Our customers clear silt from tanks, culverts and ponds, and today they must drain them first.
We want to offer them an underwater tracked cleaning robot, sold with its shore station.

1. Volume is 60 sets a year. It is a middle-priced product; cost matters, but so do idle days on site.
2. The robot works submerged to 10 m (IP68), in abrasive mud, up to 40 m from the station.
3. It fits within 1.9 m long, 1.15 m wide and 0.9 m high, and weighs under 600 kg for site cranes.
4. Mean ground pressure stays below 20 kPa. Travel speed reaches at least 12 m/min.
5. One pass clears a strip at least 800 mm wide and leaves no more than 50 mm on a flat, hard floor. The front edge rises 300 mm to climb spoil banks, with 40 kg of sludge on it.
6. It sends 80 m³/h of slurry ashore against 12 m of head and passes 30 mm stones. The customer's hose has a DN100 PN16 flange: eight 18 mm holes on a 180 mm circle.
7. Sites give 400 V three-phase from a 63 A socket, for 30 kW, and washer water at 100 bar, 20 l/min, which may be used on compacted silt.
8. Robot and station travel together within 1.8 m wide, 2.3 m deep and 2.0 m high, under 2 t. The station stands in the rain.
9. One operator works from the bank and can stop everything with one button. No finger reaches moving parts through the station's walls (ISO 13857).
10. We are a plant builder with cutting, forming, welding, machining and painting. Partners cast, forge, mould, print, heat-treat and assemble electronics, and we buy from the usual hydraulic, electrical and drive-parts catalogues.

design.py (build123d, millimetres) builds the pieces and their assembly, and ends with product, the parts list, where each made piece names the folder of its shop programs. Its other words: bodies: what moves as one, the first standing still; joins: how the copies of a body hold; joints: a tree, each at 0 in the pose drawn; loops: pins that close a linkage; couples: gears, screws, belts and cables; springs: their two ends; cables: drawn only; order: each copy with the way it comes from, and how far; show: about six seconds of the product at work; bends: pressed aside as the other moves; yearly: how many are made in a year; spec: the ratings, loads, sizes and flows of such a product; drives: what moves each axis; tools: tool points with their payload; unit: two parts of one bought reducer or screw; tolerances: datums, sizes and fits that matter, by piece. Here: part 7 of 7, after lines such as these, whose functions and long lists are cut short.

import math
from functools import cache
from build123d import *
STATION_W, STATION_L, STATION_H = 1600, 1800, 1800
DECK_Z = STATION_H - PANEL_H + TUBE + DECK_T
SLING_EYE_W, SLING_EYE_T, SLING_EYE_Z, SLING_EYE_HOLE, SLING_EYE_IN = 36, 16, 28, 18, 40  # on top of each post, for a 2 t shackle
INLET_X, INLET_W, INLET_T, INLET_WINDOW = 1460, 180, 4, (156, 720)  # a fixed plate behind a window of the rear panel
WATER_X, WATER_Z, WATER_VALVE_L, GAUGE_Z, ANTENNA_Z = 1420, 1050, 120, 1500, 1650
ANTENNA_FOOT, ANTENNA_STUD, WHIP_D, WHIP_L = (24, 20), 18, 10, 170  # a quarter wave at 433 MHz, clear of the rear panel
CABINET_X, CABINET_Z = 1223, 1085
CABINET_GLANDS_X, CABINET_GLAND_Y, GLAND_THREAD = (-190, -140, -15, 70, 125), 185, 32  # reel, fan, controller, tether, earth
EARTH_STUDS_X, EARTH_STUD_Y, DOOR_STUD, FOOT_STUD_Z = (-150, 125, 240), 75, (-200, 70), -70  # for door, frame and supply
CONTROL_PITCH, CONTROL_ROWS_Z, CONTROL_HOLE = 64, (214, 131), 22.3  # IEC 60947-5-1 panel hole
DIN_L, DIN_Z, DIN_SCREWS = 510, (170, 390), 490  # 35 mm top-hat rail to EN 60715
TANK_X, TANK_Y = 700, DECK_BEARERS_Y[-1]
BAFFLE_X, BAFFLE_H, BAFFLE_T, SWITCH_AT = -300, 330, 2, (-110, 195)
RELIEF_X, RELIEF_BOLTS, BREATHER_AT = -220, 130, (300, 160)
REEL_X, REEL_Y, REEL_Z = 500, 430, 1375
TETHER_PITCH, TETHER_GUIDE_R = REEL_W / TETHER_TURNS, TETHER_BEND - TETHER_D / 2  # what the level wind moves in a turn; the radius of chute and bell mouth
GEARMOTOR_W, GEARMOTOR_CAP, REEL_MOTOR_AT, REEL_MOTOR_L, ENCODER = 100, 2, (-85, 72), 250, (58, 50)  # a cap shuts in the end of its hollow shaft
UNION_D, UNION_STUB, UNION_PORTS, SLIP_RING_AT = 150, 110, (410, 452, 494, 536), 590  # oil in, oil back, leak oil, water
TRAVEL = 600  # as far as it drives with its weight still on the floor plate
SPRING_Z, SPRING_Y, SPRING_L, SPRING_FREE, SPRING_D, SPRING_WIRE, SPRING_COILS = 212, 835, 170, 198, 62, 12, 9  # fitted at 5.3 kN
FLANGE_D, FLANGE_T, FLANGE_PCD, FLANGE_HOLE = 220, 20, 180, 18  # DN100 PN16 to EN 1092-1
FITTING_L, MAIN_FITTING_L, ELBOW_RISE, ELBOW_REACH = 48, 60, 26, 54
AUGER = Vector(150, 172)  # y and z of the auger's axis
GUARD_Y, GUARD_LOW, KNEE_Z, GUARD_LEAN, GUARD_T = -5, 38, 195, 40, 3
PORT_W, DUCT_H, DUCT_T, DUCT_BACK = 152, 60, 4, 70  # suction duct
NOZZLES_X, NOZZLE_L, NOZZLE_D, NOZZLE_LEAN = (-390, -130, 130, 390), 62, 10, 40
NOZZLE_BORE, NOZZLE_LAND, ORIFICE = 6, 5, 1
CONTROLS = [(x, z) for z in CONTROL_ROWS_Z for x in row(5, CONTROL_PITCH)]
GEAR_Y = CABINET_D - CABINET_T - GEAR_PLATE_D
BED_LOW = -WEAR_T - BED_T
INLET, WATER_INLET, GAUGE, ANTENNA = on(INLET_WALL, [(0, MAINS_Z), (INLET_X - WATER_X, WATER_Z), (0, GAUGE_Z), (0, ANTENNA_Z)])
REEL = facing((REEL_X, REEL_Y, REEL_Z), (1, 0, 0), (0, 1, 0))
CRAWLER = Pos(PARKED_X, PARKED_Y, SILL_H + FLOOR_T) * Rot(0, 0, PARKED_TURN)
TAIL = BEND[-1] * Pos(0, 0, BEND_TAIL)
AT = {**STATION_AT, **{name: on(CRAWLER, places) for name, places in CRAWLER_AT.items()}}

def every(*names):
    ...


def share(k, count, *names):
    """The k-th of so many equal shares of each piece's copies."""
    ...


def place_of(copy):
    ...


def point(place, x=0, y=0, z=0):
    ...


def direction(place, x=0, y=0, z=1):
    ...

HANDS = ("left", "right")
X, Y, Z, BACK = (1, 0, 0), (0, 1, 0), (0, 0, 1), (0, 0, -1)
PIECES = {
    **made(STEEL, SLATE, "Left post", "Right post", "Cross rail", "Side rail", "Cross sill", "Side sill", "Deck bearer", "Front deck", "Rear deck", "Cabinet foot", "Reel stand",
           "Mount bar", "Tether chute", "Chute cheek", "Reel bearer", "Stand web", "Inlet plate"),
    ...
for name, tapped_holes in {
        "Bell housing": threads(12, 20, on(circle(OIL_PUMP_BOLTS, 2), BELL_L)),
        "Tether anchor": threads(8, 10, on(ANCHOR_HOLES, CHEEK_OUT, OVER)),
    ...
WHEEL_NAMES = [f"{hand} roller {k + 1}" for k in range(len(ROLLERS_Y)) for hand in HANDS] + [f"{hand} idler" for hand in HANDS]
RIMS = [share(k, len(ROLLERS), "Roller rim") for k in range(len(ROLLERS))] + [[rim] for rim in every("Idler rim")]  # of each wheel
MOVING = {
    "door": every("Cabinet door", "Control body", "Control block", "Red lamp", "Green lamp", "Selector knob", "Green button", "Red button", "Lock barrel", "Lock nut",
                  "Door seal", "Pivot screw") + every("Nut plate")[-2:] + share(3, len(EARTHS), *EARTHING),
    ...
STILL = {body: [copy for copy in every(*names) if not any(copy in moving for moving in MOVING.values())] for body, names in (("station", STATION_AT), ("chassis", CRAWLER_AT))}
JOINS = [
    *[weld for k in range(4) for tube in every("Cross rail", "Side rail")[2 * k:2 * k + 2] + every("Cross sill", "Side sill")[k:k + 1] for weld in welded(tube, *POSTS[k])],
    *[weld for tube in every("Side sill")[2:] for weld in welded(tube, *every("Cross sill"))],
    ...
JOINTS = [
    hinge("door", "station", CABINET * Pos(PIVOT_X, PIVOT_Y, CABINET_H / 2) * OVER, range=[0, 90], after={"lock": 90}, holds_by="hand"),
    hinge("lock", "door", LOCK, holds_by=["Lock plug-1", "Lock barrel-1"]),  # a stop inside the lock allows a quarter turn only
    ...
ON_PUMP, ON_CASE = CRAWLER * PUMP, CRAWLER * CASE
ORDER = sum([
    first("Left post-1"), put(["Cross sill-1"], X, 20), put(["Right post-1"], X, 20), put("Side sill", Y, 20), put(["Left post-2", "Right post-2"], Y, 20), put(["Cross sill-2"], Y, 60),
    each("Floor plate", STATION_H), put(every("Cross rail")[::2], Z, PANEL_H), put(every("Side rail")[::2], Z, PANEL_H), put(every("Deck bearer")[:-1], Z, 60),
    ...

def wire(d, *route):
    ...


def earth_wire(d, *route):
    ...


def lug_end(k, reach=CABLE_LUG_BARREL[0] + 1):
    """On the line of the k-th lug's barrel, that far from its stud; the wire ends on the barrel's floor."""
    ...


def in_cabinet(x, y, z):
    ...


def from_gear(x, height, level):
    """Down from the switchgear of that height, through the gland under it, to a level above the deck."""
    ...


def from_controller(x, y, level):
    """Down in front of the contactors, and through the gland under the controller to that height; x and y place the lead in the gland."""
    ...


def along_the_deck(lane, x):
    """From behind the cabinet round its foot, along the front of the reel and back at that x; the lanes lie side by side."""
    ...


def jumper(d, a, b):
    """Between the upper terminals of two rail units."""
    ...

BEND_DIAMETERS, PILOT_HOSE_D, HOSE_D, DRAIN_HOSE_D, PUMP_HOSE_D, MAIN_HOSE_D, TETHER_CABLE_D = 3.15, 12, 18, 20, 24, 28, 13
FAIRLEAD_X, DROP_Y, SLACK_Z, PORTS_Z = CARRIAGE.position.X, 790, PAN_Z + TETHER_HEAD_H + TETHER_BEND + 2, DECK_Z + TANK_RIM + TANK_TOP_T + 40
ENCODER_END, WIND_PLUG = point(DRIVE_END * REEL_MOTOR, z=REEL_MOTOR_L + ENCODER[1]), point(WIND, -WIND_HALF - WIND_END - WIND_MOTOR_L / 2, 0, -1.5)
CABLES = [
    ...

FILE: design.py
    wire(7, *from_gear(CABINET_GLANDS_X[0] + 6, 130, 10), (CABINET_X + CABINET_GLANDS_X[0] + 6, 277, DECK_Z + 10), *along_the_deck(12, ENCODER_END[0]),
         (ENCODER_END[0], 790, DECK_Z + 10), (ENCODER_END[0], 790, ENCODER_END[2] - ENCODER[0] / 2)),
    wire(7, *from_controller(-5, 0, DECK_Z + 40), (CABINET_X + CABINET_GLANDS_X[2] - 5, 245, DECK_Z + 40), (1020, 245, DECK_Z + 40), (975, 287, DECK_Z + 40), (935, 287, DECK_Z + 10),
         *along_the_deck(22, WIND_PLUG[0]), (WIND_PLUG[0], 740, DECK_Z + 10), (WIND_PLUG[0], 800, WIND_PLUG[2]), WIND_PLUG),
    wire(TETHER_CABLE_D, "station", in_cabinet(64, 190, DIN_Z[1] - 45), in_cabinet(64, 190, 290), in_cabinet(66, 85, 270), in_cabinet(66, 85, 100), in_cabinet(66.5, CABINET_GLAND_Y, 55), in_cabinet(66.5, CABINET_GLAND_Y, -85),
         (CABINET_X + 66.5, 280, DECK_Z + 47), (1230, 280, REEL_Z), (REEL_X + SLIP_RING_AT, 280, REEL_Z), point(REEL, 20 - UNION_STUB, 0, SLIP_RING_AT)),
    wire(6, *from_controller(3, 4, DECK_Z + 80), (1211, 320, DECK_Z + 80), (1280, 320, 1715), (TANK_X + RELIEF_X, TANK_Y, 1715), (TANK_X + RELIEF_X, TANK_Y, PORTS_Z + 120)),
    wire(6, *from_controller(3, -4, DECK_Z + 72), (1260, 225, DECK_Z + 72), (1366, 225, DECK_Z + 72), (1366, 280, DECK_Z + 72), (1366, 280, 1720), (1380, 1600, 1720), (1380, 1600, WATER_Z + 130),
         point(WATER_INLET, 0, 130, -55), point(WATER_INLET, 0, 85, -55)),
    wire(5, "station", in_cabinet(100, 178, DIN_Z[1] - 50), in_cabinet(100, 178, 305), in_cabinet(136, 188, 275), in_cabinet(136, 188, 100), in_cabinet(131, 188, 60), in_cabinet(131, 188, -47),
         (1354, 300, CABINET_Z - 47), (1354, 300, 1700), (TANK_X + SWITCH_AT[0], TANK_Y + SWITCH_AT[1], 1700), point(place_of("Level switch-1"), z=50)),
    wire(5, "station", *[in_cabinet(x, 210, z) for x, z in ((100, DIN_Z[1] - 50), (100, 318), (25, 318), (25, DIN_Z[1] - 45))]),
    wire(5, "station", *[in_cabinet(x, 215, z) for x, z in ((-70, DIN_Z[1] - 45), (-70, 290), (-225, 290), (-225, DIN_Z[0] + 65))]),
    wire(4, "station", in_cabinet(-170, 190, DIN_Z[1] - 45), in_cabinet(-170, 190, 285), in_cabinet(-132.5, 110, 265), in_cabinet(-132.5, 110, 70), in_cabinet(-132.5, CABINET_GLAND_Y, 50),
         in_cabinet(-132.5, CABINET_GLAND_Y, -38), in_cabinet(-132.5, 258, -38), (CABINET_X - 132.5, 258, 1738), (INLET_X, 1700, 1738), (INLET_X, 1700, ANTENNA_Z), point(place_of("Antenna-1"), z=-ANTENNA_STUD)),
    jumper(10, ("Main breaker", 0), ("Contactor", 0)), jumper(8, ("Contactor", 0), ("Contactor", 1)), jumper(8, ("Contactor", 1), ("Contactor", 2)), jumper(10, ("Contactor", 2), ("Overload relay", 0)),
    jumper(6, ("Overload relay", 0), ("Motor starter", 0)), jumper(6, ("Motor starter", 0), ("Reel inverter", 0)),
    wire(6, "station", *[in_cabinet(x, GEAR_Y - 45, z) for x, z in ((200, DIN_Z[0] + 45), (200, 250), (247, 310), (247, DIN_Z[1] - 45))]),
    jumper(6, ("Control breaker", 0), ("Power supply", 0)), jumper(6, ("Power supply", 0), ("Safety relay", 0)), jumper(4, ("Safety relay", 0), ("Control breaker", 1)),
    wire(5, "station", *[in_cabinet(x, GEAR_Y - 45, z) for x, z in ((165, DIN_Z[0] + 45), (165, 295), (128, 320), (128, DIN_Z[1] - 45))]), jumper(4, ("Phase monitor", 0), ("Safety relay", 0)),
    jumper(6, ("Control breaker", 1), ("Controller", 0)), jumper(6, ("Controller", 0), ("Radio receiver", 0)),
    earth_wire(7, "station", in_cabinet(EARTH_STUDS_X[2], 200, DIN_Z[0] - 30), lug_end(2, 200 - EARTH_STUD_Y), lug_end(2)),
    earth_wire(6, "station", lug_end(1), lug_end(1, 129 - EARTH_STUD_Y), in_cabinet(EARTH_STUDS_X[1], 129, 60), in_cabinet(EARTH_STUDS_X[1], CABINET_GLAND_Y, 60),
               in_cabinet(EARTH_STUDS_X[1], CABINET_GLAND_Y, FOOT_STUD_Z), in_cabinet(EARTH_STUDS_X[1], 140, FOOT_STUD_Z), lug_end(4, 140 - EARTH_STUD_Y), lug_end(4)),
    earth_wire(5, "station", lug_end(0), lug_end(0, 72), in_cabinet(-190, 70, 170), "door", lug_end(3, 100), lug_end(3)),
    wire(8, "station", in_cabinet(-60, 190, DIN_Z[1] - 45), in_cabinet(-60, 190, 300), in_cabinet(-200, 130, 310), "door", in_cabinet(-220, 35, 275), in_cabinet(-220, 35, CONTROL_ROWS_Z[0]),
         in_cabinet(CONTROLS[0][0] - 15, 35, CONTROL_ROWS_Z[0])),
    *[wire(5, "door", in_cabinet(a[0] + 15, 35, a[1]), in_cabinet(b[0] - 15, 35, b[1])) for a, b in zip(CONTROLS, CONTROLS[1:]) if a[1] == b[1]],
    wire(5, "door", in_cabinet(CONTROLS[0][0], 35, CONTROL_ROWS_Z[0] - 20), in_cabinet(CONTROLS[0][0], 35, CONTROL_ROWS_Z[1] + 20))]

product = {
    "name": "Underwater tracked desilting robot with its shore station",
    "yearly": 60,
    "pieces": PIECES,
    "bodies": {**STILL, **MOVING},
    "joins": JOINS,
    "joints": JOINTS,
    "loops": [{"between": [f"{hand} ram", "lift"], "at": point(ram), "axis": direction(CRAWLER, *X)} for hand, ram in zip(HANDS, AT["Cylinder rod"])],
    "couples": [
        *[{"follows": name, "drive": f"{HANDS[k % 2]} track", "between": [RIMS[k][0], f"Sprocket-{k % 2 + 1}"],
           "belt": every("Track cores" if "idler" in name else "Track rubber")[k % 2]} for k, name in enumerate(WHEEL_NAMES)],
        {"follows": "gearbox", "drive": "auger", "between": ["Gearbox chain wheel-1", "Auger chain wheel-1"], "belt": "Chain-1"},
        {"follows": "auger motor", "drive": "gearbox", "ratio": 1, "between": ["Gearbox input-1", "Gearbox output-1"], "unit": True}],
    "bends": [["Door seal-1", lip] for lip in every("Door lip")],
    "springs": [{"copy": f"Recoil spring-{k + 1}", "from": [f"{hand} recoil", point(seat)], "to": ["chassis", point(seat, z=SPRING_L)]} for k, (hand, seat) in enumerate(zip(HANDS, AT["Recoil spring"]))],
    "drives": [  # hydraulic drives: rated at 116 bar, peak at the 160 bar of a stall
        *[{"joint": f"{hand} track", "by": share(k, 2, "Travel motor", "Travel shaft"), "rated": 500, "peak": 680, "speed": 114} for k, hand in enumerate(HANDS)],
        {"joint": "lift", "by": ["Cylinder barrel-1", "Cylinder rod-1"], "rated": 2800, "peak": 3850, "speed": 10, "brake": True},  # both cylinders pull, and the counterbalance valve, which its vented valve lets shut, is the brake
        {"joint": "auger", "by": ["Auger motor-1", "Auger motor shaft-1"], "rated": 240, "peak": 330, "speed": 600},
        {"joint": "impeller", "by": ["Pump motor-1", "Pump motor shaft-1"], "rated": 52, "peak": 72, "speed": 11400},
        {"joint": "reel", "by": ["Gearmotor-1", "Gearmotor hub-1"], "rated": 400, "peak": 600, "speed": 84, "brake": True},
        {"joint": "level wind", "by": ["Level wind-1", "Wind carriage-1"], "rated": 2000, "peak": 2500, "speed": 20},
        {"joint": "power pack", "by": ["Pack motor-1", "Pack rotor-1"], "rated": 195, "peak": 450, "speed": 8820}],
    "tools": [{"on": "Guard-1", "at": point(CRAWLER, 0, AUGER.X, GUARD_LOW), "payload_kg": 40}],  # the sludge that the head lifts
    "cables": CABLES,
    "order": ORDER,

    "show": [
        {"move": {"lift": 24, "power pack": 360}, "seconds": 1.5},
        {"move": {"travel": 400, "left track": 180, "right track": 180, "reel": 60, "level wind": -round(TETHER_PITCH * 60 / 360), "power pack": 720}, "seconds": 2},
        {"move": {"lift": -6, "auger": 360, "impeller": 720, "power pack": 1080}, "seconds": 1.5, "light": True},
        {"move": {"travel": TRAVEL, "left track": 270, "right track": 270, "reel": 70, "level wind": -round(TETHER_PITCH * 70 / 360), "auger": 1080, "impeller": 2160, "power pack": 1440}, "seconds": 2, "steady": True}],
    "tolerances": {"together": [["Chain case", "Chain lid"]]},  # the programs ream each half alone; the fitter runs the reamer through both
    "spec": {"size": [STATION_W + 18, None, STATION_H + SLING_EYE_Z + SLING_EYE_W // 2], "grams": 1500000,
             "volts": 400, "watts": 30000, "ip": 68, "depth_m": 10,  # IP number and estimated depth are the crawler's; the station only bears rain
             "mates": [["Discharge flange-1", f"PCD {FLANGE_PCD}"]],
             "flows": [{"of": "water", "bar": 100, "in": point(place_of("Jet elbow-1"), ELBOW_REACH - 2, 0, ELBOW_RISE), "out": point(place_of("Jet nozzle-1"), z=NOZZLE_L - 2), "bore": ORIFICE},
                       {"of": "water", "bar": 2.5, "in": point(ON_PUMP, 0, -100, BED_LOW - DUCT_H / 2), "out": point(CRAWLER * TAIL, z=-5), "bore": 38}]}}  # the second is sludge
